Visit to an automation brand that sells amplifiers and controls under its own name and has its motors made under contract. It needs an AC servo motor with a holding brake and absolute position feedback. Its customers drive ball screws, belts and gearboxes on machine axes, some of them vertical. Volume is 12,000 a year. It is a mid-priced product: cost matters, but field failures matter more.

**Ratings**
- 1 kW and 4.78 N m continuous at 2000 rpm; 14.4 N m peak; 3000 rpm at most.
- The brand's amplifier gives 200 V three-phase, 6 A continuous and 18 A peak.
- Shaft load: 980 N sideways at the tip, with 490 N endways.
- Cogging: at most 2% of rated torque.
- Brake: holds 7 N m with the power off. It releases hot on 24 V less 10%, and draws at most 1 A.
- Feedback: 16,384 steps a turn, serial, 5 V; turns are counted on a cabinet battery. At most one step may be lost on reversal. Service staff must be able to exchange it without opening the rest of the motor.

**Fit**
- Mounting face 130 mm square, pilot 110 h7 x 3, four 9 mm holes on a 145 mm circle.
- Shaft 24 h6, 55 mm out; keyway 8 wide, 4 deep, 36 long, 5 from the tip; M8 thread 20 deep.
- Box receptacles MS3102A22-23P (power) and MS3102A20-29P (feedback), both on top.
- At most 200 mm behind the mounting face and 125 mm from shaft axis to connector rim. Apart from the connectors and what carries them, it stays inside the 130 mm square.
- At most 11 kg.

**Surroundings**
- 0 to 40 °C running, -15 °C in storage, coolant spray, gearbox oil at the shaft.
- IP65 with plugs mated, except the shaft passage. IEC 60034, insulation class F.

The maker is a motor factory with winding, potting, machining, grinding and test bays. Its regular suppliers cover plastics, rubber, sheet metal, castings, forgings, powder metal, extrusions, gears, springs, plating and electronics.

**Design reasoning**

**1. What the axis asks for**

4.78 N m at 2000 rpm (209 rad/s) is 1.0 kW. The hard cases are full torque with hot magnets on 6 A, the side load at the shaft's tip, brake release on a hot coil at 21.6 V, and storage at -15 °C. One feedback step is 360° / 16,384 = 1.3 arcminutes, which rules out most play.

**2. Drive the shaft directly**

A smaller, faster motor with a planetary stage would be lighter. But a good stage has about 3 arcminutes of backlash, more than two steps. I put permanent magnets on the output shaft itself.

**3. Twelve teeth, eight poles, short end turns**

A winding spread over many slots must cross a pole pitch of about 37 mm at each end, and needs some 20 mm of overhang. Coils wound on single teeth need 6.5 mm. The difference, 27 mm over both ends, would take this 178 mm body past the 200 mm limit.

- The stack is 50 mm long, with a bore of 79.6 mm. The rotor is 78.4 mm over its glass-fibre band, so the gap is 0.6 mm.
- Each tooth, 10.5 mm wide, carries 130 turns. At about 1.5 T over 10.5 x 48.5 mm of iron they link 0.100 Wb. Torque is 1.5 x 4 pole pairs x 0.100 Wb x 8.5 A (the crest of 6 A) = 5.1 N m. Drag takes about 0.26 N m, so 4.8 N m reaches the shaft.
- More turns would help torque but raise voltage. Cold magnets link about 0.108 Wb, which induces 166 V between lines at 3000 rpm (1257 rad/s x 0.108 x √1.5).
- Four coils lie in parallel in each phase, so the 0.45 mm wire carries 1.5 A, or 9.4 A/mm². That is high, so epoxy fills the slots and carries the heat to the frame.

**4. Cancel the cogging**

Twelve teeth and eight poles cog 24 times a turn, every 15°. Two rows of magnets stand half of that apart, 7.5°, so their main pulses oppose. The magnets' R24 crowns soften what is left.

**5. Grip the stator hot and cold**

The frame is aluminium. The main housings weigh about 1.9 kg; iron ones would add about 3 kg and pass 11 kg. Aluminium outgrows steel, so the stator is shrunk in with 0.2 mm of interference. The grip lasts until 0.2 / (120 x 11.5e-6) = 145 K above room temperature, about 165 °C. At -15 °C the frame is stretched by 0.21%, on average about 143 MPa, against a yield of 170 MPa. But the wall is 5 mm thick at the middle of each side and in the hollowed corners, and far thicker between them, so its thin places carry more.

Spigots of 123 mm centre both end housings in the frame. Dowels in radial slots only set the angle.

**6. Carry the shaft load in front**

- The bearing centres are 107.8 mm apart, and the tip is 73.5 mm ahead of the front one. 980 N at the tip puts 1650 N on the front bearing and 670 N on the rear.
- The front bearing is a 6206, fixed both ways. With 490 N of thrust its life is about 10,000 h at 2000 rpm. A 6205 would last roughly two fifths of that.
- The rear 6204 floats under a wave washer, so heat cannot load the pair.
- The shaft is C45. Its worst section is the grinding relief behind the 24 mm end: 980 N x 50 mm on a 23.5 mm root gives 39 MPa. A notch factor of 4, as for a sharp groove, makes it 156; C45 of this size bears about 200 in endless rotating bending.
- Three M5 screws clamp the front bearing with about 6 kN through a retainer, and also hold the ring that carries the shaft seal.

**7. Put the brake between rotor and rear bearing**

Behind the rear bearing, the brake's dust would share a room with the feedback. In front of it, a sealed bearing stands between them, and the bearing's hub reaches 9 mm into the magnet's bore, which saves length.

- Six springs of 20.3 N/mm, pressed 3.4 mm, give 6 x 69 = 414 N. Two faces at a mean radius of 40 mm hold 8.3 N m even at a friction of 0.25.
- Three spacers of 9 mm set the gap: 9 - 4.8 armature - 4 disc = 0.2 mm.
- The coil is 29 ohms and draws 0.83 A.

**8. Give the feedback its own bearings**

A code disc on the motor shaft would move with the front bearing, about 0.35 mm under full thrust, in an optical gap of 1.5 mm. It could also be tested only in a finished motor. I use an optical unit with two 6800 bearings, driven through an Oldham disc of PEEK that floats 0.8 mm endways. The tangs are 5.03 mm wide in 5 mm slots, so the disc pinches them. A magnetic reader would have to live beside the brake's coil. The only magnet here counts turns on the battery.

**9. Bring the leads out dry**

- The power receptacle stands on a pedestal that gives its leads room to bend. The feedback receptacle sits on the encoder cover.
- Phase and brake leads leave through one slot in the frame, lined by a silicone grommet. Earth has its own screw in the frame.
- O-rings close the centre ring and both frame joints; flat gaskets lie under the pedestal, both receptacles and the encoder cover. Sealing washers close the three front screws.
- The shaft seal has its sprung side outward, against gearbox oil.

**10. Making 12,000 a year**

- Frame: extruded 6063-T6. Grooves and bolt ways come with the section; seats, slots, threads and edge breaks are cut.
- Front flange and rear bracket: gravity die-cast A356, T6, because their corners are thick. Spigot and bearing seat are turned in one chucking.
- Pedestal, encoder housing and base: pressure die-cast A380, with even walls and draft.
- Laminations: progressive die. Retainer, armature and brake plate: blanked.
- Rotor cores, brake hub, spacers and magnet body: pressed powder, so their shapes run along the press stroke; working faces are ground.
- Shaft, centre ring and encoder spindle: turned.
- Insulators, bobbin and emitter holder: moulded PBT-GF30. Friction disc: hot-pressed phenolic. Brake springs: coiled. Gaskets: die-cut. Lead grommet: moulded silicone. Circuit boards: FR4.
- Bought: bearings, seals, magnets, wave washers, circlips, code disc, coupling disc, receptacles, screws.

**11. Assembly and service**

1. Stack, insulate and wind the stator; solder its connection board.
2. Drop it into the hot frame and pour the resin.
3. Press the cores on the shaft; glue, band and balance the magnets.
4. Add retainer, front bearing, flange and centre ring; guide the rotor in.
5. Close the brake round its hub and push it onto the shaft; add circlip and rear bearing, and plug in its leads.
6. Fit the bracket, screw the brake to it, and draw the joints home with four tie bolts.
7. Fit pedestal, earth and power receptacle.
8. Fit the tested encoder and its cover, store its zero with direct current in the winding, then press in the shaft seal.

To change the encoder, take out four cover screws, unplug it and take out three base screws. The zero must then be stored again with the brake released, so a vertical load must first be taken off the shaft.

**12. Check against the brief**

- Rated and peak torque: to be tested. I expect 4.8 N m at 6 A and 14.5 at 18 A, with almost no margin when hot. If it falls short, the stack must grow: each millimetre adds 2% to the torque, but also to the induced voltage, and 22 mm are free.
- 3000 rpm on 200 V: to be tested; 166 V is induced.
- Shaft loads: met, at 156 MPa with the notch against about 200. Both loads together, all the time, limit the front bearing to about 10,000 h.
- Cogging: to be tested; about 1% expected.
- Brake torque: to be tested. I expect 8.3 N m new and 7.9 at a worn gap of 0.35 mm, if friction stays at 0.25. Spline and armature notches leave about 0.45° of play.
- Brake current: met, 0.83 A at 20 °C and 0.90 A with the coil at 0 °C. Hot release: to be tested. I expect about 900 N of pull when new, and release until the gap reaches 0.35 mm. There is no adjustment for wear. The emergency stops that this 0.15 mm allows must be worked out; if they are too few, the gap must be made adjustable.
- Feedback steps, serial signal and turn count: to be tested on each unit; of the board's chips, only the optical one is drawn, and the others must be laid out before release. Reversal: missed when hot. In the worst tolerance case the pinch is gone before 100 °C, and a few micrometres of play could then cost more than a step. Both tangs must therefore be made wider before release, and reversal then tested hot. The width has still to be worked out from the slots' tolerance and growth, and from a trial of the sliding force: a tighter disc slides harder and pushes more on the feedback's bearings. The model still has the 5.03 mm tangs.
- Feedback exchange: met, with seven screws and one plug; the bracket stays shut.
- Mounting face, shaft end and receptacles: met. 130 mm square, pilot 110 h7 x 3, four 9 mm holes on 145 mm; shaft 24 h6, 55 mm out, keyway 8 x 4 x 36, M8 x 20; both receptacles on top.
- Size: met, 178 mm behind the face, 111 mm to the connector rim, the rest inside 130 mm square. Mass: met, about 9 kg.
- 40 °C running: to be tested. I expect about 114 °C in the winding (class F allows 155) and 94 °C at the encoder board. I specify its chips for 105. Small PH plugs are commonly rated for only 85, so the board has the 150 °C plugs and sockets of the brake's coil, at the same 2 mm pitch. They cost more, and may stand no taller than 8 mm off the board, or their wires meet the cover.
- -15 °C storage: to be tested. The thin walls, the tapped holes and the lead slot over the stator raise the frame's stress above its average, perhaps past yield. The peak must be worked out at the tightest fit, and a stronger alloy, such as 6082-T6, taken if it is too high.
- IP65, gearbox oil at the seal, insulation class F and the IEC 60034 tests: to be tested. PBT-GF30 and FR4 are commonly rated for 130 to 140 °C, not 155, so grades proven for class F must be found first.
- Cost: not costed; quotes are needed before release. The bracket's thick ears each need a riser, which adds sawing and milling.

design.py (build123d, millimetres) builds the pieces and their assembly, and ends with product, the parts list, where each made piece names the folder of its shop programs. Its other words: bodies: what moves as one, the first standing still; joins: how the copies of a body hold; joints: a tree, each at 0 in the pose drawn; after: joints that move first; stops: copies that meet at the end of a range; springs: their two ends; cables: drawn only; order: each copy with the way it comes from, and how far; show: about six seconds of the product at work; stands: false if it is held, hung or bolted down; mounted: what a wall, door or bench holds; in_place: wound, tied or threaded where it sits; yearly: how many are made in a year; spec: the ratings, loads, sizes and flows of such a product; drives: what moves each axis; tools: tool points with their payload; tolerances: datums, sizes and fits that matter, by piece. Part 1 of 3:

FILE: design.py
"""AC servo motor with holding brake: 1 kW, 2000 rpm, 130 mm frame.

Pieces that lie round the shaft are built along z, with y toward the receptacles.
A size that ends in _AT is a station on the shaft, measured back from the mounting face.
"""

import functools
import math

from build123d import *


# ---- Body
SIDE = 130
AXIS_HEIGHT = SIDE / 2
BODY_L = 178
NOTCH, NOTCH_R, EDGE_R = 42.5, 12, 2.5  # the hollowed corners
STOCK, POURED_STOCK, CAST_R = 0.5, 1, 1.5  # left for machining on pressure and gravity die castings; inside corners
LEAD_IN, EDGE_BREAK = 0.5, 0.3
TIE_R, TIE_HOLE, TIE_ANGLES = 67.5, 5.5, (30, 120, 210, 300)
DOWEL_D, DOWEL_L, DOWEL_ANGLE, DOWEL_DEPTH = 4, 10, 150, 5
DOWEL_SLOT = (5.3, 4.3, 6)  # length, width, depth: it lies along the radius, so the spigot centres and the dowel only clocks
SHORT_DOWEL_L, SHORT_DOWEL_HOLE = 8, (4.1, 3.5)  # these clock the brake and the encoder; diameter and depth of the slip hole
SPIGOT_D, SPIGOT_BORE, SPIGOT_L = 123, 116.5, 6  # a transition fit in the frame, JS6/js6: it centres the rotor in the stator
GROOVE_W, GROOVE_DEPTH, GROOVE_LAND = 2.1, 1.2, 2  # for O-rings of 1.5 cord, squeezed 20%
GASKET_T, GASKET_GAP, STOP_D = 1, 0.8, 7.5  # free and squeezed; the cast pads that limit the squeeze

# ---- Metric threads: pitch and tap drill
PITCH = {3: 0.5, 4: 0.7, 5: 0.8, 8: 1.25}
TAP_DRILL = {3: 2.5, 4: 3.3, 5: 4.2, 8: 6.8}
CLEARANCE = {3: 3.4, 4: 4.5, 5: 5.5}
MOUTH = 0.3  # countersink at a hole's mouth
POINT = math.tan(math.radians(20))  # height of a 140 degree drill point for each mm of radius

# ---- Front flange: 130 square, pilot 110 h7, four holes for M8 on PCD 145
FLANGE_T, FLANGE_CORNER_D, FLANGE_BLEND, STEP_INSET = 12, 165, 4, 0.4
PILOT_D, PILOT_H, PILOT_PLAY = 110, 3, 0.02
MOUNT_R, MOUNT_HOLE, MOUNT_ANGLES = 72.5, 9, (45, 135, 225, 315)
JACK_ANGLES = (60, 240)  # two more M5 holes on the tie bolts' circle
JACK_HOLE = (8, 10)  # depth of thread and of drill
RING_D, RING_PLAY, RING_BACK_AT = 90, 0.08, 7
RING_SCREW_R, RING_SCREW_ANGLES, RING_COUNTERBORE = 35, (90, 210, 330), (14.5, 6.4)
SEAL = (30, 45, 7)  # shaft, bore, width
SEAL_DEPTH, RING_HOLE = 7.3, 36
FRONT_BEARING, FRONT_BEARING_AT, SHOULDER_D = (30, 62, 16), 10.5, 54  # 6206
RETAINER_AT = FRONT_BEARING_AT + FRONT_BEARING[2]
BOSS_END_AT = RETAINER_AT - 0.3  # the outer ring stands proud, so that the retainer clamps it
RETAINER_D, RETAINER_T = 80, 5  # three screws at 2 N m clamp with 6 kN

# ---- Frame
FRAME_AT, FRAME_END_AT = 15, 102.5
FIN_W, FIN_DEPTH, FIN_R = 3, 1.5, 0.4
TOP_GROOVES, SIDE_GROOVES = (24, 30, 36), (21, 27)  # the underside repeats the top
FRAME_BORE, SEAT_L = 118, 6.5
SEAT_GROWTH = 0.03  # the spigots' seats are bored this much under size, and the shrunk-in stator opens them
SEAT_R = (SPIGOT_D - SEAT_GROWTH) / 2
LEAD_SLOT_AT, LEAD_SLOT = 84.75, (17.5, 26, 5)  # length, width, corner
PEDESTAL_SCREW_AT, PEDESTAL_SCREW_Y, EARTH_AT = 71, 12.5, 66.5

# ---- Stator: 12 teeth, 130 turns of 0.45 mm wire on each, the four coils of a phase in parallel
STACK_AT, SHEET_T, SHEETS = 34, 0.5, 100
STACK_L = SHEETS * SHEET_T
STACK_END_AT, STACK_MID_AT = STACK_AT + STACK_L, STACK_AT + STACK_L / 2
STATOR_D, STATOR_SHRINK, STATOR_BORE = 120, 0.2, 79.6  # the frame keeps its grip up to 165 C
TEETH, TOOTH_W, SHOE_R, YOKE_R, SLOT_MOUTH, SLOT_CORNER = 12, 10.5, 41.7, 51.2, 3, 0.4
SLOT_FLOOR_R = 52.6  # flat between the insulators' legs; the yoke is narrowest behind it
TOOTH_ANGLES = [(k + 0.5) * 360 / TEETH for k in range(TEETH)]  # a slot lies under the leads
SHEET_PLACES = [STACK_AT + k * SHEET_T for k in range(SHEETS)]
LINER_T, LINER_L, CAP_T, LINER_R = 1.35, 24.5, 1.5, 0.6
INNER_GUARD, OUTER_GUARD, BOARD_REST = (18.8, 7.5), (24, 6.5), (4, 7.5)  # width, height
COIL_BUILD, COIL_BUILD_AT_SHOE, WIRE_D = 5, 3.8, 0.45  # eleven layers at the yoke and eight at the shoe leave 2.2 between coils for the winding needle
COIL_PIN, COIL_PIN_R, COIL_PIN_Y, PIN_GRIP, PIN_BOSS = (1, 8), YOKE_R + 1, 4, 0.01, (3.2, 5.9, 3.9)  # pin: diameter, length; boss: diameter, height, depth of its hole
LINK_BOARD_AT, LINK_BOARD_RADII, BOARD_T = STACK_END_AT + BOARD_REST[1], (42, 58), 1.6
COIL_HOLE, PHASE_HOLE, PHASE_LEAD_D, PHASE_R, PHASE_ANGLES, STAR_ANGLE = 1.3, 1.7, 2, 55.5, (95, 90, 85), 60
PHASE_BEND = 3 * PHASE_LEAD_D
LEADS_AT = LINK_BOARD_AT - PHASE_BEND  # the leads rise here, clear of the stack's punched edge
RESIN_R, RESIN_AT, RESIN_END_AT = 40.5, 25, 95.5  # cast in the frame, 1.5 over the last joint

# ---- Rotor: 8 poles in two skewed rows
POLES, SKEW = 8, 7.5
CORE_L, CORE_BORE, CORE_FLAT_R, CORE_RIB_H = STACK_L / 2, 32, 33.5, 1.5
MAGNET_W, MAGNET_L, MAGNET_R, CROWN_R = 25, 24.5, 38.8, 24  # crown and skew leave 0.05 N m of cogging, 1% of the rated torque
BAND_T, BAND_FILL = 0.4, 1.2  # over the crowns, and the epoxy between them
ROTOR_KEY = (10, 8, 32, 5, 3.3)  # DIN 6885: width, height, length, depth in the shaft and in the hub
PUTTY_R = 23

# ---- Brake: spring-applied, 24 V
BRAKE_D, BRAKE_BORE, BRAKE_L, BRAKE_BACK_AT = 110, 54.1, 18, 127.5
BRAKE_AT = BRAKE_BACK_AT - BRAKE_L
COIL_GROOVE = (35.5, 45.5, 13)  # inner and outer radius, depth
BRAKE_GAP, ARMATURE_T, DISC_T, PLATE_T, PLATE_BORE = 0.2, 4.8, 4, 3.8, 58
ARMATURE_AT = BRAKE_AT - BRAKE_GAP - ARMATURE_T
DISC_AT = ARMATURE_AT - DISC_T
PLATE_AT = DISC_AT - PLATE_T
POLE_R, SPRING_ANGLES, SPACER_ANGLES = 50, (0, 60, 120, 180, 240, 300), (30, 150, 270)
SPRING_D, SPRING_WIRE, SPRING_COILS, SPRING_FREE, POCKET = 6.5, 1.2, 7, 16.6, (7, 13)
SPRING_L = POCKET[1] + BRAKE_GAP
SPACER_D, SPACER_BORE, SPACER_L, ARMATURE_NOTCH = 7.5, 4.3, BRAKE_AT - DISC_AT, 7.7
COUNTERSINK_D = 9  # ISO 10642 M4
BRAKE_SCREW_R, BRAKE_SCREW_ANGLES, BRAKE_DOWEL_ANGLE, BRAKE_HOLE = 32, (0, 120, 240), 90, (9.5, 11.5)
BRAKE_LEAD_ANGLE, BRAKE_LEAD_R, BRAKE_LEAD_D, BRAKE_SLOT_W = 105, 56.6, 1, 14  # the coil's socket lies in the slot
BOBBIN_RADII, BOBBIN_L, BOBBIN_T = (COIL_GROOVE[0] + 0.2, COIL_GROOVE[1] - 0.2), 12, 1.1
GATE_FLAT = 0.4  # on the bobbin's rim: it keeps the gate's vestige off the wall of the groove
DISC_D, SPLINE_TEETH, SPLINE_R, SPLINE_FLANK, SPLINE_PLAY = 90, 24, 26, 25, 0.1
DISC_RELIEF = (35, 0.3)  # only the band outside this radius rubs; depth
HUB_SPLINE, DISC_SPLINE = (23.8, 27.5), (24.3, 28)  # inner and outer radius
DISC_DRAFT = math.tan(math.radians(1))
HUB_AT, HUB_L, HUB_BORE = 86, 22, 25
HUB_KEY, HUB_KEY_AT = (8, 7, 18, 4, 3.3), 97.5

# ---- Rear bracket
BRACKET_END_AT, BRACKET_BAND, BRACKET_WALL, BRACKET_DRAFT = 133, 2, 4, 1.3
ENCODER_AT, FOAM_T, FOAM_GAP = 139, 2, 1.3  # the sponge gasket, free and squeezed: 0.7 of travel takes up the cast foot's 0.2
PAD_AT = ENCODER_AT - FOAM_GAP
REAR_BEARING, REAR_BEARING_AT, WAVE_H = (20, 47, 14), 119.3, 2.2  # 6204
REAR_SEAT_PLAY, CREEP_RING_AT = 0.01, REAR_BEARING_AT + REAR_BEARING[2] / 2  # H6; an O-ring lets the outer ring slide, but not creep round
REAR_SEAT_END_AT = REAR_BEARING_AT + REAR_BEARING[2] + WAVE_H
REAR_HUB_AT, REAR_HUB_D, BRAKE_SEAT_R, BASE_PILOT_D = 118.5, 54, 37, 30

# ---- Encoder housing
COVER_D, COVER_WALL, COVER_DRAFT, TOWER_W, TOWER_TOP = 78, 3, 1, 39.4, 58.5
FOOT_HALF, FOOT_CORNER, FOOT_T = 45, 32, 4  # an eight-sided foot
COVER_SCREW_R, COVER_SCREW_ANGLES, COVER_HOLE = 48, (45, 135, 225, 315), (6.8, 8)
TOWER_ROOF = 3  # as milled

# ---- Encoder: optical, 16384 counts; a unit on bearings of its own, driven through an Oldham coupling
COUPLING_D, COUPLING_L, COUPLING_SLOT, COUPLING_FLOAT = 16, 8, 5, 0.8  # the shaft moves 0.35 toward it under full thrust
TANG_AT, TANG_W, TANG_L = 134.3, COUPLING_SLOT + 0.03, 3.2
COUPLING_AT = TANG_AT + COUPLING_FLOAT
SPINDLE_AT = COUPLING_AT + COUPLING_L - TANG_L
SPINDLE_BEARING, SPINDLE_BEARING_AT, SPINDLE_WAVE_H = (10, 19, 5), 145, 1.2  # two 6800, pushed apart by a wave washer
BOND_PLAY = 0.02  # their four rings are bonded with anaerobic retaining compound for 150 C
SPINDLE_SEAT_R = (SPINDLE_BEARING[1] + BOND_PLAY) / 2
SPINDLE_REAR_AT = SPINDLE_BEARING_AT + SPINDLE_BEARING[2] + SPINDLE_WAVE_H
SPINDLE_COLLAR_AT = SPINDLE_REAR_AT + SPINDLE_BEARING[2]
SPINDLE_CLIP = (9.6, 1.1, 1, 3.3, 1.8)  # DIN 471
SPINDLE_COLLAR, SPINDLE_FLANGE, SPINDLE_PILOT_L = (12, 0.5), (23, 1.5), 1.4  # diameter, thickness
CODE_DISC_AT = SPINDLE_COLLAR_AT + SPINDLE_COLLAR[1] + SPINDLE_FLANGE[1]
CODE_DISC_D, CODE_DISC_BORE, CODE_DISC_T, CENTRING_PLAY = 33, 18, 1, 0.3  # the play lets its tracks be centred on the turning spindle
TURN_MAGNET = (6, 2.5)
TRACK_R, TRACK_ANGLE, OPTICAL_GAP, RECEIVER = 14.5, 0, 1.5, (5, 0.9)  # optoQFN32: side, height
ENCODER_BOARD_AT = CODE_DISC_AT + CODE_DISC_T + OPTICAL_GAP + RECEIVER[1]
ENCODER_BOARD_D, BOARD_SCREW_HOLE = 67, 3.2
BASE_D, BASE_T, BASE_BORE, BASE_SPIGOT_L = 71.4, 3, 19, 2
BASE_TAB = (24, 45)  # width, reach: it stands in the housing's tower, so that the housing seats one way only
BASE_SCREW_R, BASE_SCREW_ANGLES, BASE_DOWEL_ANGLE, BASE_HOLE = 30.5, (60, 180, 300), 270, (6, 7)
BASE_HUB_D, BASE_HUB_END_AT, BASE_SHOULDER_D = 24.5, 155.5, 17
POST_R, POST_D, POST_ANGLES = 29.5, 6.4, (90, 210, 330)
PEG_POST_D, PEG, PEG_PLAY, PEG_ANGLES = 5, (3, 1.5), 0.05, (30, 240)  # two pegs locate the board: diameter, height
EMITTER_AT, EMITTER_D, EMITTER_L, EMITTER_RIM, EMITTER_PITCH, EMITTER_LEAD = 151, 4.7, 5.5, (5.4, 0.4), 2.54, (0.44, 3.5)  # TO-18, its leads cut short
HOLDER_D, HOLDER_L, HOLDER_WAY, HOLDER_KEY, WIRE_SLOT_W = 7.5, 9, 1.3, (3.7, 1.2), 5  # key: width, height
HOLDER_AT = BASE_HUB_END_AT - HOLDER_L

# ---- Keyed plugs at 2 mm pitch, for 150 C
SOCKET_PITCH, SOCKET, PLUG_TOP, POST_SIDE, CRIMP_SIDE = 2, (3.9, 4.5, 6), 8, 0.5, 1.4  # socket: length beyond its pins, width, height
SIGNAL_WAYS, SOCKET_Y, EMITTER_SOCKET_R, WIRE_BEND = 6, -16, 28, 3

# ---- Shaft: end 24 h6 x 50, keyway DIN 6885, M8 centre hole
SHAFT_OUT, SHAFT_D, SHOULDER_AT, COLLAR_D = 55, 24, -5, 38
KEYWAY, KEYWAY_FROM_TIP = (8, 4, 36), 5  # width, depth, length
TIP_HOLE = (20, 24)  # depth of thread and of drill
FRONT_CLIP = (28.6, 1.6, 1.5, 5, 3.5)  # DIN 471: groove diameter and width, ring thickness, lug, back
HUB_CLIP = (23.9, 1.3, 1.2, 4.4, 3)
RELIEF_W, RELIEF_DEPTH = 2, 0.25
TAIL_D, TAIL_END_AT = 14, TANG_AT + TANG_L  # its tang drives the encoder
TIP_CENTRE, TAIL_CENTRE = 10, 3.4  # mouths of the 60 degree centres
END_R, TRACK_SHAFT_R = (SHAFT_D - 0.01) / 2, (SEAL[0] - 0.05) / 2  # h6, h9
FRONT_SEAT_R, REAR_SEAT_R = (FRONT_BEARING[0] + 0.01) / 2, (REAR_BEARING[0] + 0.01) / 2  # k5
CORE_SEAT_R, HUB_SEAT_R = (CORE_BORE + 0.04) / 2, (HUB_BORE - 0.03) / 2
KEY_ANGLE = 180
POLE_ANGLES = [KEY_ANGLE + k * 360 / POLES for k in range(POLES)]

# ---- Pedestal and MIL-DTL-5015 box receptacles: thread, flange side, hole pitch, rear barrel
POWER_AT, PEDESTAL_TOP, POWER_SHELL = 76.5, 88, (34.9, 41.3, 31.75, 31.75)  # shell 22, 1 3/8-18 UNEF
SIGNAL_AT, SIGNAL_SHELL = 158, (31.75, 38.1, 29.36, 28.6)  # shell 20, 1 1/4-18 UNEF
BARREL_PLAY = 0.6
TOWER_OPENING = SIGNAL_SHELL[3] + BARREL_PLAY
SHELL_H, SHELL_FLANGE_T, SHELL_PITCH, BARREL_L, INSERT_H, CUP_L = 22.2, 3.2, 25.4 / 18, 6, 7, 5
POWER_PIN, SIGNAL_PIN = (2.4, 3.2, 20.3), (1.6, 2.4, 15)  # pin, body, height of the tip
SHELL_HOLE = (7, 8.5)  # depth of thread and of drill
PEDESTAL_BASE = SIDE / 2 + GASKET_GAP
PEDESTAL_H = PEDESTAL_TOP - PEDESTAL_BASE
PEDESTAL_ROWS = [(0, 31, 28.6, 21.5), (11, 29.9, 27.6, 21.25), (PEDESTAL_H, 27, 24.9, 21)]  # height, nose, front corner, half width
PEDESTAL_BLEND = 0.8
WELL, PEDESTAL_FLOOR, COLLAR_L = 34, 3, 3
GROMMET = (2.3, 6.8, 1.6, 0.9)  # lip, sleeve, the sleeve's inset from the slot, wall
EARTH_ANGLE, EARTH_BARREL_R, EARTH_BARREL_H, TERMINAL_T = 58, 7, 5.5, 0.8


def polar(radius, degrees):
    return radius * math.cos(math.radians(degrees)), radius * math.sin(math.radians(degrees))


def circle_of(radius, angles):
    return [polar(radius, a) for a in angles]


def square_of(side):
    return [(sx * side / 2, sy * side / 2) for sx, sy in ((1, 1), (-1, 1), (-1, -1), (1, -1))]


def turned_by(points, degrees):
    c, s = polar(1, degrees)
    return [(p[0] * c - p[1] * s, p[0] * s + p[1] * c, *p[2:]) for p in points]


POWER_PINS = [*circle_of(9, [(k - 0.5) * 360 / 7 for k in range(7)]), (0, 0)]  # A to G, and H in the middle
SIGNAL_PINS = [*circle_of(9.3, [(k - 2) * 360 / 11 for k in range(11)]), *circle_of(4.7, range(0, 360, 72)), (0, 0)]
COIL_PINS = [(COIL_PIN_R, -COIL_PIN_Y), (COIL_PIN_R, COIL_PIN_Y)]
COIL_ENDS = [turned_by(COIL_PINS, a) for a in TOOTH_ANGLES]
EMITTER_LEADS = [(-EMITTER_PITCH / 2, 0), (EMITTER_PITCH / 2, 0)]
SIGNAL_POSTS, PAIR_POSTS = ([(k - (ways - 1) / 2) * SOCKET_PITCH for k in range(ways)] for ways in (SIGNAL_WAYS, 2))
BRAKE_LEADS = turned_by([(BRAKE_LEAD_R, y) for y in PAIR_POSTS], BRAKE_LEAD_ANGLE)
SOCKET_PINS = [(x, SOCKET_Y) for x in SIGNAL_POSTS]
EMITTER_SOCKET_PINS = turned_by([(EMITTER_SOCKET_R, y) for y in PAIR_POSTS], TRACK_ANGLE)


# ---------------------------------------------------------------- sketches and cutters


def outline(points, plane=Plane.XY):
    """A closed outline; a third number rounds that corner."""
    if sum(a[0] * b[1] - b[0] * a[1] for a, b in zip(points, points[1:] + points[:1])) < 0:
        points = points[::-1]
    with BuildSketch(plane) as sketch:
        Polygon(*[p[:2] for p in points], align=None)
        for x, y, radius in (p for p in points if len(p) == 3):
            fillet(sketch.vertices().sort_by_distance((x, y, 0))[0], radius)
    return sketch.sketch


def section(points):
    """Half a section of a round piece, from (radius, z) points."""
    return outline(points, Plane.XZ)


def ring_section(inner, outer, low, high, edge=0):
    if not edge:
        return section([(inner, low), (outer, low), (outer, high), (inner, high)])
    return section([(inner, low + edge), (inner + edge, low), (outer - edge, low), (outer, low + edge), (outer, high - edge), (outer - edge, high), (inner + edge, high), (inner, high - edge)])


def level(z, down=False):
    """A sketch plane across the axis; one that looks down keeps y and mirrors x."""
    return Plane((0, 0, z), x_dir=(-1, 0, 0), z_dir=(0, 0, -1)) if down else Plane.XY.offset(z)


def mouths(points, z, front=False):
    """Places for holes that are drilled from behind, or from the front."""
    return [Location((x, y, z), (180 if front else 0, 0, 0)) for x, y in points]


def edges_at(part, z):
    return [edge for edge in part.edges() if all(abs((edge @ t).Z - z) < 0.001 for t in (0, 0.5, 1))]


def tapped_hole(d, thread, drilled):
    r, core = d / 2, TAP_DRILL[d] / 2
    with BuildPart() as hole:
        revolve(section([(0, 0), (r + MOUTH, 0), (r, -MOUTH), (r, -thread), (core, -thread), (core, -drilled), (0, -drilled - core * POINT)]), Axis.Z)
    return hole.part


def drilled_hole(d, depth):
    with BuildPart() as hole:
        revolve(section([(0, 0), (d / 2 + MOUTH, 0), (d / 2, -MOUTH), (d / 2, -depth), (0, -depth - d / 2 * POINT)]), Axis.Z)
    return hole.part


def dowel_hole():
    """Reamed to the dowel's depth, drilled a little further."""
    r, drill = DOWEL_D / 2, DOWEL_D / 2 - 0.1
    with BuildPart() as hole:
        revolve(section([(0, 0), (r + MOUTH, 0), (r, -MOUTH), (r, -DOWEL_DEPTH), (drill, -DOWEL_DEPTH), (drill, -DOWEL_DEPTH - 1), (0, -DOWEL_DEPTH - 1 - drill * POINT)]), Axis.Z)
    return hole.part


def dowel_slot():
    length, width, depth = DOWEL_SLOT
    with BuildPart() as slot:
        with BuildSketch():
            SlotOverall(length, width)
        extrude(amount=-depth)
        with BuildSketch(level(0, down=True)):
            SlotOverall(length + 2 * MOUTH, width + 2 * MOUTH)
        extrude(amount=MOUTH, taper=45)
    return slot.part


def boss(d, height, draft):
    """A drafted boss that stands on z = 0 and is d across at its top."""
    with BuildPart() as cone:
        Cone(d / 2 + height * math.tan(math.radians(draft)), d / 2, height, align=(Align.CENTER, Align.CENTER, Align.MIN))
    return cone.part


def body_outline(plane, inset=0):
    """The body's section: a square with hollowed corners."""
    half, notch = SIDE / 2 - inset, NOTCH - inset
    corner = [(half, notch, EDGE_R), (notch, notch, NOTCH_R), (notch, half, EDGE_R)]
    return outline([p for a in (0, 90, 180, 270) for p in turned_by(corner, a)], plane)


def encoder_points(inset=0, top=TOWER_TOP):
    """The encoder housing's foot: eight sides and the tower."""
    half, corner, tower = FOOT_HALF - inset, FOOT_CORNER - inset * math.tan(math.radians(22.5)), TOWER_W / 2 - inset
    right = [(corner, -half, 3), (half, -corner, 3), (half, corner, 3), (corner, half, 3), (tower, half, 2), (tower, top - inset, 1.5)]
    return right + [(-x, y, r) for x, y, r in right[::-1]]


def keyhole(plane, inset, ribs=False):
    """The encoder housing's round cover and its tower, outside or inside."""
    half, top = TOWER_W / 2 - inset, TOWER_TOP + (COVER_WALL - TOWER_ROOF if ribs else 1) - inset
    rib, under = SIGNAL_SHELL[2] / 2 - inset, TOWER_TOP - SHELL_HOLE[1] + 1.5 - inset
    right = [(half, 0), (half, under, 2), (rib, under, 1), (rib, top, 2)] if ribs else [(half, 0), (half, top, 2.4)]
    with BuildSketch(plane) as sketch:
        Circle(COVER_D / 2 - inset)
        add(outline(right + [(-p[0], *p[1:]) for p in right[::-1]]))
        fillet([v for v in sketch.vertices() if abs(math.hypot(v.X, v.Y) - COVER_D / 2 + inset) < 0.01 and abs(abs(v.X) - half) < 0.01], 1.5)
    return sketch.sketch


def spigot_profile(face, way):
    """A spigot that runs from a face, with its O-ring groove and lead-in."""
    r, root = SPIGOT_D / 2, SPIGOT_D / 2 - GROOVE_DEPTH
    points = [(r, 0), (r, GROOVE_LAND), (root, GROOVE_LAND), (root, GROOVE_LAND + GROOVE_W), (r, GROOVE_LAND + GROOVE_W), (r, SPIGOT_L - LEAD_IN), (r - LEAD_IN, SPIGOT_L)]
    return [(radius, face + way * z) for radius, z in points]


# ---------------------------------------------------------------- housings


@functools.cache
def front_flange_casting():
    stock = POURED_STOCK
    nose, tail, boss_end = -PILOT_H - stock, FRAME_AT + SPIGOT_L + stock, BOSS_END_AT + stock
    recess, seat, bore, web = RING_D / 2, FRONT_BEARING[1] / 2, SPIGOT_BORE / 2, FRONT_BEARING_AT + stock
    pilot, spigot = PILOT_D / 2 + stock, SPIGOT_D / 2 + stock
    with BuildPart() as casting:
        with BuildSketch(level(FLANGE_T, down=True)) as plate:
            Rectangle(SIDE, SIDE)
            Circle(FLANGE_CORNER_D / 2, mode=Mode.INTERSECT)
            fillet(plate.vertices(), FLANGE_BLEND)
        extrude(amount=FLANGE_T + stock, taper=1.5)
        extrude(body_outline(level(FLANGE_T), STEP_INSET), amount=FRAME_AT + stock - FLANGE_T, taper=2)
        revolve(section([(0, nose), (pilot, nose), (pilot + 0.2, -stock, CAST_R), (pilot + 3, -stock), (pilot + 3, 0), (0, 0)]), Axis.Z)
        revolve(section([(0, FRAME_AT), (spigot + 1.8, FRAME_AT), (spigot + 1.8, FRAME_AT + stock), (spigot + 0.25, FRAME_AT + stock, CAST_R), (spigot, tail), (0, tail)]), Axis.Z)
        # cored from behind to an even wall, with ribs to the bearing's boss
        pocket = [(seat + 4, boss_end), (seat + 4.8, web, CAST_R), (recess + 4, web, 1.5), (recess + 4.5, 4.5, CAST_R), (bore - 0.8, 4.5, CAST_R), (bore, tail), (bore, boss_end)]
        revolve(ring_section(0, recess, web, boss_end), Axis.Z)
        revolve(section(pocket), Axis.Z, mode=Mode.SUBTRACT)
        with Locations([(x, y, web) for x, y in circle_of(RING_SCREW_R, RING_SCREW_ANGLES)]):
            add(boss(9.5, boss_end - web, 2.5))
        with BuildSketch(level(3.5)):
            with PolarLocations((seat + bore) / 2 + 1.5, 4, MOUNT_ANGLES[0]):
                Rectangle(bore - seat - 1, 6)
        extrude(amount=FRAME_AT - 3.5, taper=3)
        # the front is cast shut, under its riser
        revolve(section([(0, web), (seat - stock - 0.7, web, CAST_R), (seat - stock, boss_end), (0, boss_end)]), Axis.Z, mode=Mode.SUBTRACT)
    return casting.part


def make_front_flange():
    pilot, recess, seat, far = (PILOT_D - PILOT_PLAY) / 2, RING_D / 2, FRONT_BEARING[1] / 2, FLANGE_CORNER_D
    with BuildPart() as flange:
        add(front_flange_casting())
        face = [(far, 0), (pilot, 0), (pilot, LEAD_IN - PILOT_H), (pilot - LEAD_IN, -PILOT_H), (recess + LEAD_IN, -PILOT_H), (recess, LEAD_IN - PILOT_H)]
        face += [(recess, RING_BACK_AT), (0, RING_BACK_AT), (0, -5), (far, -5)]
        revolve(section(face), Axis.Z, mode=Mode.SUBTRACT)
        back = [(far, FRAME_AT), *spigot_profile(FRAME_AT, 1), (RING_D / 2, FRAME_AT + SPIGOT_L), (RING_D / 2, BOSS_END_AT), (seat + LEAD_IN, BOSS_END_AT)]
        back += [(seat, BOSS_END_AT - LEAD_IN), (seat, FRONT_BEARING_AT), (SHOULDER_D / 2, FRONT_BEARING_AT), (SHOULDER_D / 2, 0), (0, 0), (0, 30), (far, 30)]
        revolve(section(back), Axis.Z, mode=Mode.SUBTRACT)
        with Locations(mouths(circle_of(MOUNT_R, MOUNT_ANGLES), 0, front=True)):
            add(drilled_hole(MOUNT_HOLE, FRAME_AT), mode=Mode.SUBTRACT)
        with Locations(mouths(circle_of(TIE_R, TIE_ANGLES), 0, front=True)):
            add(tapped_hole(5, FRAME_AT + 1, FRAME_AT + 2), mode=Mode.SUBTRACT)
        with Locations(mouths(circle_of(TIE_R, JACK_ANGLES), 0, front=True)):
            add(tapped_hole(5, *JACK_HOLE), mode=Mode.SUBTRACT)
        with Locations(mouths(circle_of(RING_SCREW_R, RING_SCREW_ANGLES), RING_BACK_AT, front=True)):
            add(drilled_hole(CLEARANCE[5], BOSS_END_AT), mode=Mode.SUBTRACT)
        with Locations(mouths([polar(TIE_R, DOWEL_ANGLE)], FRAME_AT)):
            add(dowel_hole(), mode=Mode.SUBTRACT)
    return flange.part


RING_R, RING_GROOVE_AT = (RING_D - RING_PLAY) / 2, 2
RING_OUTSIDE = [(RING_R - LEAD_IN, -PILOT_H), (RING_R, LEAD_IN - PILOT_H), (RING_R, RING_BACK_AT - LEAD_IN), (RING_R - LEAD_IN, RING_BACK_AT)]
RING_INSIDE = [(SEAL[1] / 2 + LEAD_IN, -PILOT_H), (SEAL[1] / 2, 1 - PILOT_H), (SEAL[1] / 2, SEAL_DEPTH - PILOT_H), (RING_HOLE / 2, SEAL_DEPTH - PILOT_H), (RING_HOLE / 2, RING_BACK_AT)]


def make_centre_ring():
    with BuildPart() as ring:
        revolve(section(RING_OUTSIDE + RING_INSIDE[::-1]), Axis.Z)
        revolve(ring_section(RING_D / 2 - GROOVE_DEPTH, RING_D, RING_GROOVE_AT, RING_GROOVE_AT + GROOVE_W), Axis.Z, mode=Mode.SUBTRACT)
        with Locations(mouths(circle_of(RING_SCREW_R, RING_SCREW_ANGLES), -PILOT_H, front=True)):
            CounterBoreHole(CLEARANCE[5] / 2, RING_COUNTERBORE[0] / 2, RING_COUNTERBORE[1], RING_BACK_AT + PILOT_H)
        chamfer([edge for edge in edges_at(ring, -PILOT_H) if edge.radius < SEAL[1] / 2], EDGE_BREAK)
    return ring.part


def make_bearing_retainer():
    with BuildPart() as retainer:
        revolve(ring_section(SHOULDER_D / 2, RETAINER_D / 2, 0, RETAINER_T), Axis.Z)
        with Locations(mouths(circle_of(RING_SCREW_R, RING_SCREW_ANGLES), 0, front=True)):
            add(tapped_hole(5, RETAINER_T + 1, RETAINER_T + 2), mode=Mode.SUBTRACT)
    return retainer.part


def frame_profile():
    """The extrusion: cooling grooves, the bore and the ways for the tie bolts."""
    with BuildSketch() as profile:
        add(body_outline(Plane.XY))
        with Locations([(s * x, t * SIDE / 2) for x in TOP_GROOVES for s in (1, -1) for t in (1, -1)]):
            Rectangle(FIN_W, 2 * FIN_DEPTH, mode=Mode.SUBTRACT)
        with Locations([(t * SIDE / 2, s * y) for y in SIDE_GROOVES for s in (1, -1) for t in (1, -1)]):
            Rectangle(2 * FIN_DEPTH, FIN_W, mode=Mode.SUBTRACT)
        fillet([v for v in profile.vertices() if min(abs(v.X), abs(v.Y)) < NOTCH - EDGE_R - 1], FIN_R)
        Circle(FRAME_BORE / 2, mode=Mode.SUBTRACT)
        with Locations(circle_of(TIE_R, TIE_ANGLES)):
            Circle(TIE_HOLE / 2, mode=Mode.SUBTRACT)
    return profile.sketch


# each seat has a 20 degree lead-in for its O-ring
FRAME_REAR_SEATS = [(SPIGOT_D / 2 + 0.4, FRAME_END_AT), (SEAT_R, FRAME_END_AT - 1.1), (SEAT_R, FRAME_END_AT - SEAT_L), (STATOR_D / 2 + LEAD_IN, FRAME_END_AT - SEAT_L),
                    (STATOR_D / 2, FRAME_END_AT - SEAT_L - 1), (STATOR_D / 2, STACK_AT)]
FRAME_FRONT_SEAT = [(SPIGOT_D / 2 + 0.4, FRAME_AT), (SEAT_R, FRAME_AT + 1.1), (SEAT_R, FRAME_AT + SEAT_L)]
FRAME_TAPS = [(PEDESTAL_SCREW_Y, PEDESTAL_SCREW_AT), (0, EARTH_AT), (-PEDESTAL_SCREW_Y, PEDESTAL_SCREW_AT)]


def make_frame():
    with BuildPart() as frame:
        with BuildSketch(level(FRAME_AT)):
            add(frame_profile())
        extrude(amount=FRAME_END_AT - FRAME_AT)
        chamfer([edge for end in frame.faces().filter_by(Plane.XY) for edge in end.outer_wire().edges()], EDGE_BREAK)
        revolve(section([(0, FRAME_END_AT), *FRAME_REAR_SEATS, (0, STACK_AT)]), Axis.Z, mode=Mode.SUBTRACT)
        revolve(section([(0, FRAME_AT), *FRAME_FRONT_SEAT, (0, FRAME_AT + SEAT_L)]), Axis.Z, mode=Mode.SUBTRACT)
        with BuildSketch(Plane((0, SIDE / 2, LEAD_SLOT_AT), x_dir=(0, 0, 1), z_dir=(0, 1, 0))):
            RectangleRounded(*LEAD_SLOT)
        extrude(amount=-10, mode=Mode.SUBTRACT)
        with Locations([Location((x, SIDE / 2, z), (-90, 0, 0)) for x, z in FRAME_TAPS]):
            add(tapped_hole(4, 8, 9), mode=Mode.SUBTRACT)
        with Locations([Rot(0, 0, DOWEL_ANGLE) * place for place in mouths([(TIE_R, 0)], FRAME_AT, front=True) + mouths([(TIE_R, 0)], FRAME_END_AT)]):
            add(dowel_slot(), mode=Mode.SUBTRACT)
    return frame.part


@functools.cache
def rear_bracket_casting():
    stock = POURED_STOCK
    parting, nose, floor, joint = FRAME_END_AT + BRACKET_BAND, FRAME_END_AT - SPIGOT_L - stock, BRACKET_END_AT - BRACKET_WALL, FRAME_END_AT - stock
    pad, hub, seat, bore, spigot = PAD_AT + stock, REAR_HUB_D / 2 + stock, REAR_BEARING[1] / 2 - stock, SPIGOT_BORE / 2, SPIGOT_D / 2 + stock
    with BuildPart() as casting:
        extrude(body_outline(level(parting)), amount=BRACKET_END_AT - parting, taper=BRACKET_DRAFT)
        fillet(casting.faces().sort_by(Axis.Z)[-1].edges(), 1.5)
        extrude(body_outline(level(parting, down=True)), amount=BRACKET_BAND + stock)
        chamfer(casting.faces().sort_by(Axis.Z)[0].edges(), stock + 0.4)
        revolve(section([(0, nose), (spigot, nose), (spigot + 0.25, joint), (spigot + 0.25, parting), (0, parting)]), Axis.Z)
        # the rim and bosses that carry the encoder
        extrude(outline(encoder_points(-0.3), level(BRACKET_END_AT)), amount=pad - BRACKET_END_AT, taper=3)
        with BuildSketch(level(pad, down=True)) as recess:  # it leaves the gasket a land inboard of the screws
            Circle(COVER_D / 2)
            Rectangle(TOWER_W - 8, TOWER_TOP - 4, align=(Align.CENTER, Align.MIN))
            fillet([v for v in recess.vertices() if v.Y > COVER_D / 4], 2.5)
        extrude(amount=pad - BRACKET_END_AT, taper=4.5, mode=Mode.SUBTRACT)
        back_hub = REAR_HUB_D / 2 - 0.5
        revolve(section([(0, floor), (back_hub + 2.5, floor), (back_hub + 2.5, BRACKET_END_AT), (back_hub + 0.4, BRACKET_END_AT, CAST_R), (back_hub, pad), (0, pad)]), Axis.Z)
        with BuildSketch(level(BRACKET_END_AT)):
            with Locations([Rot(0, 0, a) * Pos(BASE_SCREW_R - 4, 0) for a in (*BASE_SCREW_ANGLES, BASE_DOWEL_ANGLE)]):
                SlotCenterToCenter(8, 8.4)
        extrude(amount=pad - BRACKET_END_AT, taper=4.5)
        well, back = sorted(casting.faces().filter_by(Plane.XY).filter_by_position(Axis.Z, BRACKET_END_AT - 0.1, BRACKET_END_AT + 0.1), key=lambda face: face.bounding_box().size.X)
        fillet(back.inner_wires()[0].edges(), CAST_R)
        fillet(well.outer_wire().edges(), 1)
        # the brake's room, round the bearing hub
        seat_end = REAR_SEAT_END_AT - stock
        room = [(bore, nose), (bore - 1, floor, 2), (BRAKE_SEAT_R + 0.3, floor, CAST_R), (BRAKE_SEAT_R, BRAKE_BACK_AT - stock), (hub + 0.5, BRAKE_BACK_AT - stock, CAST_R), (hub, REAR_HUB_AT - stock)]
        room += [(seat, REAR_HUB_AT - stock), (seat - 0.7, seat_end, CAST_R), (0, seat_end), (0, nose)]  # the hub is cast shut, under its riser
        revolve(section(room), Axis.Z, mode=Mode.SUBTRACT)
        with Locations(mouths(circle_of(COVER_SCREW_R, COVER_SCREW_ANGLES), floor, front=True)):
            add(boss(7, 1, 20))
    return casting.part


REAR_SEAT_BORE_R = (REAR_BEARING[1] + REAR_SEAT_PLAY) / 2
REAR_BORE = [(REAR_SEAT_BORE_R + LEAD_IN, REAR_HUB_AT), (REAR_SEAT_BORE_R, REAR_HUB_AT + LEAD_IN), (REAR_SEAT_BORE_R, REAR_SEAT_END_AT), (BASE_PILOT_D / 2, REAR_SEAT_END_AT), (BASE_PILOT_D / 2, PAD_AT)]
CREEP_GROOVE = (REAR_BEARING[1] / 2 + GROOVE_DEPTH, CREEP_RING_AT - GROOVE_W / 2, GROOVE_W)


def make_rear_bracket():
    hub, far = REAR_HUB_D / 2, SIDE
    with BuildPart() as bracket:
        add(rear_bracket_casting())
        front = [(far, FRAME_END_AT), *spigot_profile(FRAME_END_AT, -1), (BRAKE_SEAT_R + 2, FRAME_END_AT - SPIGOT_L), (BRAKE_SEAT_R + 2, BRAKE_BACK_AT), (hub, BRAKE_BACK_AT)]
        front += [(hub, REAR_HUB_AT + LEAD_IN), (hub - LEAD_IN, REAR_HUB_AT), *REAR_BORE, (0, PAD_AT), (0, FRAME_AT), (far, FRAME_AT)]
        revolve(section(front), Axis.Z, mode=Mode.SUBTRACT)
        revolve(ring_section(0, far, PAD_AT, BODY_L), Axis.Z, mode=Mode.SUBTRACT)
        revolve(ring_section(0, CREEP_GROOVE[0], CREEP_GROOVE[1], CREEP_GROOVE[1] + GROOVE_W), Axis.Z, mode=Mode.SUBTRACT)
        with Locations(mouths(circle_of(TIE_R, TIE_ANGLES), BRACKET_END_AT)):
            add(drilled_hole(TIE_HOLE, BRACKET_END_AT - FRAME_END_AT + 1), mode=Mode.SUBTRACT)
        with Locations(mouths(circle_of(BRAKE_SCREW_R, BRAKE_SCREW_ANGLES), BRACKET_END_AT)):
            add(drilled_hole(CLEARANCE[4], BRACKET_END_AT - BRAKE_BACK_AT + 1), mode=Mode.SUBTRACT)
        with Locations(mouths(circle_of(COVER_SCREW_R, COVER_SCREW_ANGLES), PAD_AT)):
            add(tapped_hole(4, *COVER_HOLE), mode=Mode.SUBTRACT)
        with Locations(mouths(circle_of(BASE_SCREW_R, BASE_SCREW_ANGLES), PAD_AT)):
            add(tapped_hole(3, *BASE_HOLE), mode=Mode.SUBTRACT)
        with Locations(mouths([polar(TIE_R, DOWEL_ANGLE)], FRAME_END_AT, front=True) + mouths([polar(BASE_SCREW_R, BASE_DOWEL_ANGLE)], PAD_AT)):
            add(dowel_hole(), mode=Mode.SUBTRACT)
        with Locations(mouths([polar(BRAKE_SCREW_R, BRAKE_DOWEL_ANGLE)], BRAKE_BACK_AT, front=True)):
            add(drilled_hole(*SHORT_DOWEL_HOLE), mode=Mode.SUBTRACT)
    return bracket.part


def pedestal_outline(z, nose, corner, half):
    with BuildSketch(level(z)) as sketch:
        with BuildLine():
            Polyline((-corner, -half), (half, -half), (half, half), (-corner, half))
            ThreePointArc((-corner, half), (-nose, 0), (-corner, -half))
        make_face()
        fillet(sketch.vertices(), 2)
    return sketch.sketch


PEDESTAL_SCREWS = [(PEDESTAL_SCREW_AT - POWER_AT, s * PEDESTAL_SCREW_Y) for s in (1, -1)]


@functools.cache
def pedestal_casting():
    length, width, corner = LEAD_SLOT
    window, earth = (LEAD_SLOT_AT - POWER_AT, 0), (EARTH_AT - POWER_AT, 0)
    with BuildPart() as casting:
        loft([pedestal_outline(*row) for row in PEDESTAL_ROWS])
        fillet(edges_at(casting, PEDESTAL_H), PEDESTAL_BLEND)
        # a collar locates it in the frame's slot; two pads limit the gasket's squeeze
        with BuildSketch(level(0, down=True)):
            with Locations((-window[0], 0)):
                RectangleRounded(length - 0.4, width - 0.4, corner - 0.2)
        extrude(amount=COLLAR_L, taper=2)
        with Locations(mouths(PEDESTAL_SCREWS, 0, front=True)):
            add(boss(STOP_D, GASKET_GAP, 10))
        # the well for the leads, and the cored nose
        with BuildSketch(level(PEDESTAL_H, down=True)) as well:
            Rectangle(WELL, WELL)
            with Locations(square_of(POWER_SHELL[2])):
                Circle(3.6, mode=Mode.SUBTRACT)
            fillet(well.vertices(), 1.8)
        extrude(amount=PEDESTAL_H - PEDESTAL_FLOOR, taper=2.2, mode=Mode.SUBTRACT)
        fillet(edges_at(casting, PEDESTAL_FLOOR), 0.5)
        with BuildSketch():
            with Locations((-23.4, 0)):
                RectangleRounded(5.8, 32, 2)
        extrude(amount=17, taper=3, mode=Mode.SUBTRACT)
        fillet(edges_at(casting, 17), 0.8)
        with BuildSketch(level(PEDESTAL_FLOOR, down=True)):
            with Locations((-window[0], 0)):
                RectangleRounded(length - 2.6, width - 2.6, corner - 1.3)
        extrude(amount=PEDESTAL_FLOOR + COLLAR_L, taper=4, mode=Mode.SUBTRACT)
        with BuildSketch(level(PEDESTAL_FLOOR, down=True)):
            with Locations((-earth[0], 0)):
                Circle(5)
                SlotCenterPoint(polar(EARTH_BARREL_R / 2, 180 - EARTH_ANGLE), polar(EARTH_BARREL_R, 180 - EARTH_ANGLE), 5)
        extrude(amount=PEDESTAL_FLOOR, taper=5, mode=Mode.SUBTRACT)
    return casting.part


def make_pedestal():
    with BuildPart() as pedestal:
        add(pedestal_casting())
        with Locations(mouths(square_of(POWER_SHELL[2]), PEDESTAL_H)):
            add(tapped_hole(3, *SHELL_HOLE), mode=Mode.SUBTRACT)
        with Locations(mouths(PEDESTAL_SCREWS, PEDESTAL_FLOOR)):
            Hole(CLEARANCE[4] / 2, PEDESTAL_FLOOR + GASKET_GAP)
    return pedestal.part


def make_lead_grommet():
    """Lines the pedestal's window; its lip, under the collar, covers the frame's edge."""
    length, width, corner = LEAD_SLOT
    lip, height, inset, wall = GROMMET
    with BuildPart() as grommet:
        with BuildSketch(level(0, down=True)):
            RectangleRounded(length - 0.6, width - 0.6, corner - 0.3)
        extrude(amount=lip, taper=2)
        with BuildSketch():
            RectangleRounded(length - 2 * inset, width - 2 * inset, corner - inset)
        extrude(amount=height, taper=1)
        with BuildSketch(level(-lip)):
            RectangleRounded(length - 2 * (inset + wall), width - 2 * (inset + wall), corner - inset - wall)
        extrude(amount=lip + height, taper=1, mode=Mode.SUBTRACT)
    return grommet.part


@functools.cache
def encoder_housing_casting():
    with BuildPart() as casting:
        extrude(keyhole(level(ENCODER_AT), 0), amount=BODY_L - ENCODER_AT, taper=COVER_DRAFT)
        fillet(casting.faces().sort_by(Axis.Z)[-1].edges(), 1.5)
        with BuildSketch(level(ENCODER_AT)) as foot:
            Rectangle(2 * FOOT_HALF, 2 * FOOT_HALF)
            chamfer(foot.vertices(), FOOT_HALF - FOOT_CORNER)
            fillet(foot.vertices(), 3)
        extrude(amount=FOOT_T, taper=3)
        with Locations(mouths(circle_of(COVER_SCREW_R, COVER_SCREW_ANGLES), ENCODER_AT, front=True)):
            add(boss(STOP_D, FOAM_GAP, 10))
        # two ribs in the tower take the receptacle's screws
        loft([keyhole(level(ENCODER_AT), COVER_WALL, ribs=True), keyhole(level(BODY_L - COVER_WALL), COVER_WALL + 1, ribs=True)], ruled=True, mode=Mode.SUBTRACT)
        fillet(edges_at(casting, BODY_L - COVER_WALL), 0.8)
        fillet([e for e in edges_at(casting, ENCODER_AT + FOOT_T) if e.geom_type == GeomType.CIRCLE and e.radius > TOWER_W / 2], 0.8)
    return casting.part

def make_encoder_housing():
    top = Plane((0, TOWER_TOP, SIGNAL_AT), x_dir=(0, 0, 1), z_dir=(0, 1, 0))
    with BuildPart() as housing:
        add(encoder_housing_casting())
        split(bisect_by=top, keep=Keep.BOTTOM)
        with BuildSketch(top):
            Circle(TOWER_OPENING / 2)
        extrude(amount=-11, mode=Mode.SUBTRACT)
        with Locations([top * Location(p) for p in square_of(SIGNAL_SHELL[2])]):
            add(tapped_hole(3, *SHELL_HOLE), mode=Mode.SUBTRACT)
        with Locations(mouths(circle_of(COVER_SCREW_R, COVER_SCREW_ANGLES), ENCODER_AT + FOOT_T)):
            Hole(CLEARANCE[4] / 2, FOOT_T + FOAM_GAP)
    return housing.part


# ---------------------------------------------------------------- gaskets


def make_pedestal_gasket():
    _, nose, corner, half = PEDESTAL_ROWS[0]
    with BuildPart() as gasket:
        with BuildSketch():
            add(pedestal_outline(0, nose - 0.2, corner - 0.2, half - 0.2))
            RectangleRounded(WELL + 0.6, WELL + 0.6, 3, mode=Mode.SUBTRACT)
        extrude(amount=GASKET_T)
    return gasket.part


def receptacle_gasket(shell):
    _, side, pitch, barrel = shell
    with BuildPart() as gasket:
        with BuildSketch():
            RectangleRounded(side, side, 3.5)
            Circle((barrel + BARREL_PLAY) / 2, mode=Mode.SUBTRACT)
            with Locations(square_of(pitch)):
                Circle(1.6, mode=Mode.SUBTRACT)
        extrude(amount=GASKET_T)
    return gasket.part


def make_power_gasket():
    return receptacle_gasket(POWER_SHELL)


def make_signal_gasket():
    return receptacle_gasket(SIGNAL_SHELL)


def make_encoder_gasket():
    with BuildPart() as gasket:
        with BuildSketch():
            add(outline(encoder_points()))
            Circle(COVER_D / 2 - 1, mode=Mode.SUBTRACT)
            with Locations((0, TOWER_TOP - TOWER_ROOF - 0.5)):
                RectangleRounded(TOWER_W - 7, 30, 2, align=(Align.CENTER, Align.MAX), mode=Mode.SUBTRACT)
            with PolarLocations(COVER_SCREW_R + 5, len(COVER_SCREW_ANGLES), COVER_SCREW_ANGLES[0]):  # it seals inboard of the screws
                SlotCenterToCenter(10, STOP_D + 0.9, mode=Mode.SUBTRACT)
        extrude(amount=FOAM_T)
    return gasket.part


# ---------------------------------------------------------------- stator


def slot_points():
    """One winding slot, centred on the x axis."""
    half = 180 / TEETH
    c, s = polar(1, half)
    shoe = (SHOE_R * s - SLOT_MOUTH / 2) / c
    floor = (SLOT_FLOOR_R - YOKE_R * c) / s
    flank = turned_by([(SHOE_R, shoe, SLOT_CORNER), (SHOE_R, TOOTH_W / 2, SLOT_CORNER), (YOKE_R, TOOTH_W / 2, SLOT_CORNER), (YOKE_R, floor)], -half)
    side = [(STATOR_BORE / 2 - 1.5, -SLOT_MOUTH / 2), *flank]
    return side + [(p[0], -p[1], *p[2:]) for p in side[::-1]]


@functools.cache
def lamination_sketch():
    with BuildSketch() as sheet:
        Circle((STATOR_D + STATOR_SHRINK) / 2)
        Circle(STATOR_BORE / 2, mode=Mode.SUBTRACT)
        with PolarLocations(0, TEETH, 180 / TEETH):
            add(outline(slot_points()), mode=Mode.SUBTRACT)
    return sheet.sketch


def make_stator_lamination():
    with BuildPart() as lamination:
        extrude(lamination_sketch(), amount=SHEET_T)
    return lamination.part


def corner_relief():
    """A flute in the cap's underside: it rounds the root of a leg and clears the tooth's sharp edge."""
    with BuildPart() as flute:
        with BuildSketch():
            SlotOverall(YOKE_R - SHOE_R - LINER_T, 2 * LINER_R)
            split(bisect_by=Plane.XZ)
        revolve(axis=Axis.X)
    return flute.part


def make_tooth_insulator():
    """Half a coil former: its cap lies on the stack's end, its two legs line the slots."""
    tooth, inner, outer = TOOTH_W / 2, SHOE_R + LINER_T, YOKE_R - LINER_T
    leg = [(SHOE_R, INNER_GUARD[0] / 2), (SHOE_R, tooth, 0.5), (YOKE_R, tooth, 0.5), (YOKE_R, OUTER_GUARD[0] / 2), (outer, OUTER_GUARD[0] / 2),
           (outer, tooth + LINER_T), (inner, tooth + LINER_T), (inner, INNER_GUARD[0] / 2)]
    with BuildPart() as insulator:
        for side in (1, -1):
            extrude(outline([(-p[0], side * p[1], *p[2:]) for p in leg], level(0, down=True)), amount=LINER_L, taper=0.5)
        half = tooth + LINER_T
        cap = outline([(-half, 0), (half, 0), (half - 0.05, CAP_T, 1.4), (0.05 - half, CAP_T, 1.4)], Plane.YZ.offset(SHOE_R + LINER_T / 2))
        extrude(cap, amount=YOKE_R - SHOE_R - LINER_T)
        for radius, (width, height) in ((SHOE_R + LINER_T / 2, INNER_GUARD), (YOKE_R - LINER_T / 2, OUTER_GUARD)):
            with BuildSketch():
                with Locations((radius, 0)):
                    Rectangle(LINER_T, width)
            extrude(amount=height, taper=1)
        bed = insulator.edges().filter_by_position(Axis.Y, -half, half).filter_by_position(Axis.Z, -LINER_L + 1, CAP_T + 0.1)
        fillet([edge for edge in bed if min(abs(edge.center().X - guard) for guard in (inner, outer)) < 0.25], LINER_R)  # both sides of the coil's bed
        with Locations([((inner + outer) / 2, side * (tooth - LINER_R)) for side in (1, -1)]):
            add(corner_relief(), mode=Mode.SUBTRACT)
        with BuildSketch(level(OUTER_GUARD[1])):  # the connection board rests on this lug and on the inner guard
            with Locations((YOKE_R - LINER_T / 2, 0)):
                Rectangle(LINER_T - 0.3, BOARD_REST[0])
        extrude(amount=BOARD_REST[1] - OUTER_GUARD[1], taper=1)
        with Locations(COIL_PINS):
            add(boss(*PIN_BOSS[:2], 1))
        with Locations(mouths(COIL_PINS, PIN_BOSS[1])):
            Hole((COIL_PIN[0] - PIN_GRIP) / 2, PIN_BOSS[2])
    return insulator.part


def make_coil_pin():
    with BuildPart() as pin:
        Cylinder(COIL_PIN[0] / 2, COIL_PIN[1], align=(Align.CENTER, Align.CENTER, Align.MIN))
        chamfer(pin.edges().filter_by(GeomType.CIRCLE), 0.2)
    return pin.part


COIL_ROOT_R = YOKE_R - 2 * LINER_T
COIL_INSIDE = (TOOTH_W + 2 * LINER_T, STACK_L + 2 * CAP_T, 1.3)
COIL_OUTSIDE = (COIL_INSIDE[0] + 2 * COIL_BUILD, COIL_INSIDE[1] + 2 * COIL_BUILD, COIL_INSIDE[2] + COIL_BUILD)


def coil_envelope():
    """The coil's outside: its top layers step back from the shoe, where the slot narrows."""
    step = COIL_BUILD - COIL_BUILD_AT_SHOE
    with BuildPart() as envelope:
        with BuildSketch(Plane.YZ.offset(SHOE_R + LINER_T)):
            RectangleRounded(*COIL_OUTSIDE)
        extrude(amount=YOKE_R - SHOE_R - 2 * LINER_T)
        shoe_side = envelope.faces().sort_by(Axis.X)[0]
        chamfer(shoe_side.edges(), step, step / math.tan(math.pi / TEETH), reference=shoe_side)
    return envelope.part


def coil_ends():
    """Start and finish pass over the outer guard, and the winder wraps them round the pins; square in section."""
    over, wrap = STACK_L / 2 + OUTER_GUARD[1], COIL_PIN[0] / 2 + WIRE_D
    with BuildPart() as ends:
        with Locations([(COIL_ROOT_R, y, over + WIRE_D) for _, y in COIL_PINS]):
            Box(WIRE_D, WIRE_D, COIL_BUILD / 2, align=(Align.MIN, Align.CENTER, Align.MAX))
            Box(COIL_PIN_R - COIL_ROOT_R, WIRE_D, WIRE_D, align=(Align.MIN, Align.CENTER, Align.MAX))
        with Locations([(x, y, over + WIRE_D / 2) for x, y in COIL_PINS]):
            Cylinder(wrap, WIRE_D)
            Cylinder(COIL_PIN[0] / 2, WIRE_D, mode=Mode.SUBTRACT)
    return ends.part


def make_stator_coil():
    with BuildPart() as coil:
        add(coil_envelope())
        with BuildSketch(Plane.YZ.offset(SHOE_R)):
            RectangleRounded(*COIL_INSIDE)
        extrude(amount=YOKE_R - SHOE_R, mode=Mode.SUBTRACT)
        fillet([edge for side in coil.faces().filter_by(Plane.YZ) for edge in side.inner_wires()[0].edges()], LINER_R)
        add(coil_ends())
    return coil.part


def lead_way(d, bend):
    """The room of a lead that comes forward to z = 0 and then bends toward +y."""
    with BuildPart() as way:
        with BuildSketch():
            Circle(d / 2)
        revolve(axis=Axis((0, bend, 0), (1, 0, 0)), revolution_arc=90)
    return way.part


def make_stator_resin():
    """It fills the slots, encases the coils, the connection board and the leads, and carries their heat to the frame."""
    pin_end = STACK_L / 2 + PIN_BOSS[1] - PIN_BOSS[2] + COIL_PIN[1]
    with BuildPart() as wound_tooth:
        add(coil_envelope())
        for radius, (width, height) in ((SHOE_R + LINER_T / 2, INNER_GUARD), (YOKE_R - LINER_T / 2, OUTER_GUARD), (YOKE_R - LINER_T / 2, BOARD_REST)):
            with Locations((radius, 0, 0)):
                Box(LINER_T + 0.3, width, STACK_L + 2 * height)
        with Locations(COIL_PINS):  # the bosses and the wrapped ends
            Box(PIN_BOSS[0] + 0.3, PIN_BOSS[0] + 0.3, STACK_L + 2 * (OUTER_GUARD[1] + WIRE_D))
            Box(COIL_PIN[0], COIL_PIN[0], pin_end, align=(Align.CENTER, Align.CENTER, Align.MIN))
        with Locations([(COIL_PIN_R, y, 0) for _, y in COIL_PINS]):
            Box(COIL_PIN_R - COIL_ROOT_R, WIRE_D, STACK_L / 2 + OUTER_GUARD[1] + WIRE_D, align=(Align.MAX, Align.CENTER, Align.MIN))
    with BuildPart() as resin:
        revolve(ring_section(RESIN_R, FRAME_BORE / 2, RESIN_AT, STACK_AT), Axis.Z)
        revolve(ring_section(RESIN_R, STATOR_D / 2, STACK_AT, RESIN_END_AT), Axis.Z)
        with Locations([(x, y, LINK_BOARD_AT) for x, y in circle_of(PHASE_R, PHASE_ANGLES)]):
            add(lead_way(PHASE_LEAD_D, PHASE_BEND), mode=Mode.SUBTRACT)
        with BuildSketch(level(LINK_BOARD_AT)):
            add(link_board_sketch())
        extrude(amount=BOARD_T, mode=Mode.SUBTRACT)
        with Locations([(x, y, RESIN_END_AT) for x, y in BRAKE_LEADS]):
            Hole(BRAKE_LEAD_D / 2, RESIN_END_AT - LINK_BOARD_AT + 2)
        with Locations(Rot(0, 0, BRAKE_LEAD_ANGLE) * Pos(BRAKE_LEAD_R - 0.55, 2, LINK_BOARD_AT)):  # where the brake's leads swing over to the slot
            Box(5, 9, LINK_BOARD_AT - STACK_END_AT, align=(Align.MIN, Align.MAX, Align.MAX), mode=Mode.SUBTRACT)
        with BuildSketch(level(STACK_AT).rotated((0, 0, TOOTH_ANGLES[0]))):
            add(lamination_sketch())
        extrude(amount=STACK_L, mode=Mode.SUBTRACT)
        with Locations([Location((0, 0, STACK_MID_AT), (0, 0, a)) for a in TOOTH_ANGLES]):
            add(wound_tooth.part, mode=Mode.SUBTRACT)
    return resin.part


def link_board_sketch():
    with BuildSketch() as sketch:
        Circle(LINK_BOARD_RADII[1])
        Circle(LINK_BOARD_RADII[0], mode=Mode.SUBTRACT)
        with PolarLocations(LINK_BOARD_RADII[1], 1, BRAKE_LEAD_ANGLE):  # the brake's leads pass here
            RectangleRounded(5, 4, 1, mode=Mode.SUBTRACT)
    return sketch.sketch


def make_connection_board():
    with BuildPart() as board:
        extrude(link_board_sketch(), amount=BOARD_T)
        with Locations([p for pair in COIL_ENDS for p in pair]):
            Hole(COIL_HOLE / 2, BOARD_T)
        with Locations(circle_of(PHASE_R, [*PHASE_ANGLES, STAR_ANGLE])):
            Hole(PHASE_HOLE / 2, BOARD_T)
    return board.part


# ---------------------------------------------------------------- rotor

FRONT_CLIP_AT, HUB_CLIP_AT = FRONT_BEARING_AT - FRONT_CLIP[1], HUB_AT + HUB_L
# the shaft's outline from each end up to its collar
SHAFT_FRONT = [(END_R - 1, -SHAFT_OUT), (END_R, 1 - SHAFT_OUT), (END_R, SHOULDER_AT), (TRACK_SHAFT_R - 0.8, SHOULDER_AT), (TRACK_SHAFT_R, SHOULDER_AT + 2), (TRACK_SHAFT_R, FRONT_CLIP_AT),
               (FRONT_SEAT_R, FRONT_BEARING_AT), (FRONT_SEAT_R, RETAINER_AT), (COLLAR_D / 2 - LEAD_IN, RETAINER_AT), (COLLAR_D / 2, RETAINER_AT + LEAD_IN)]
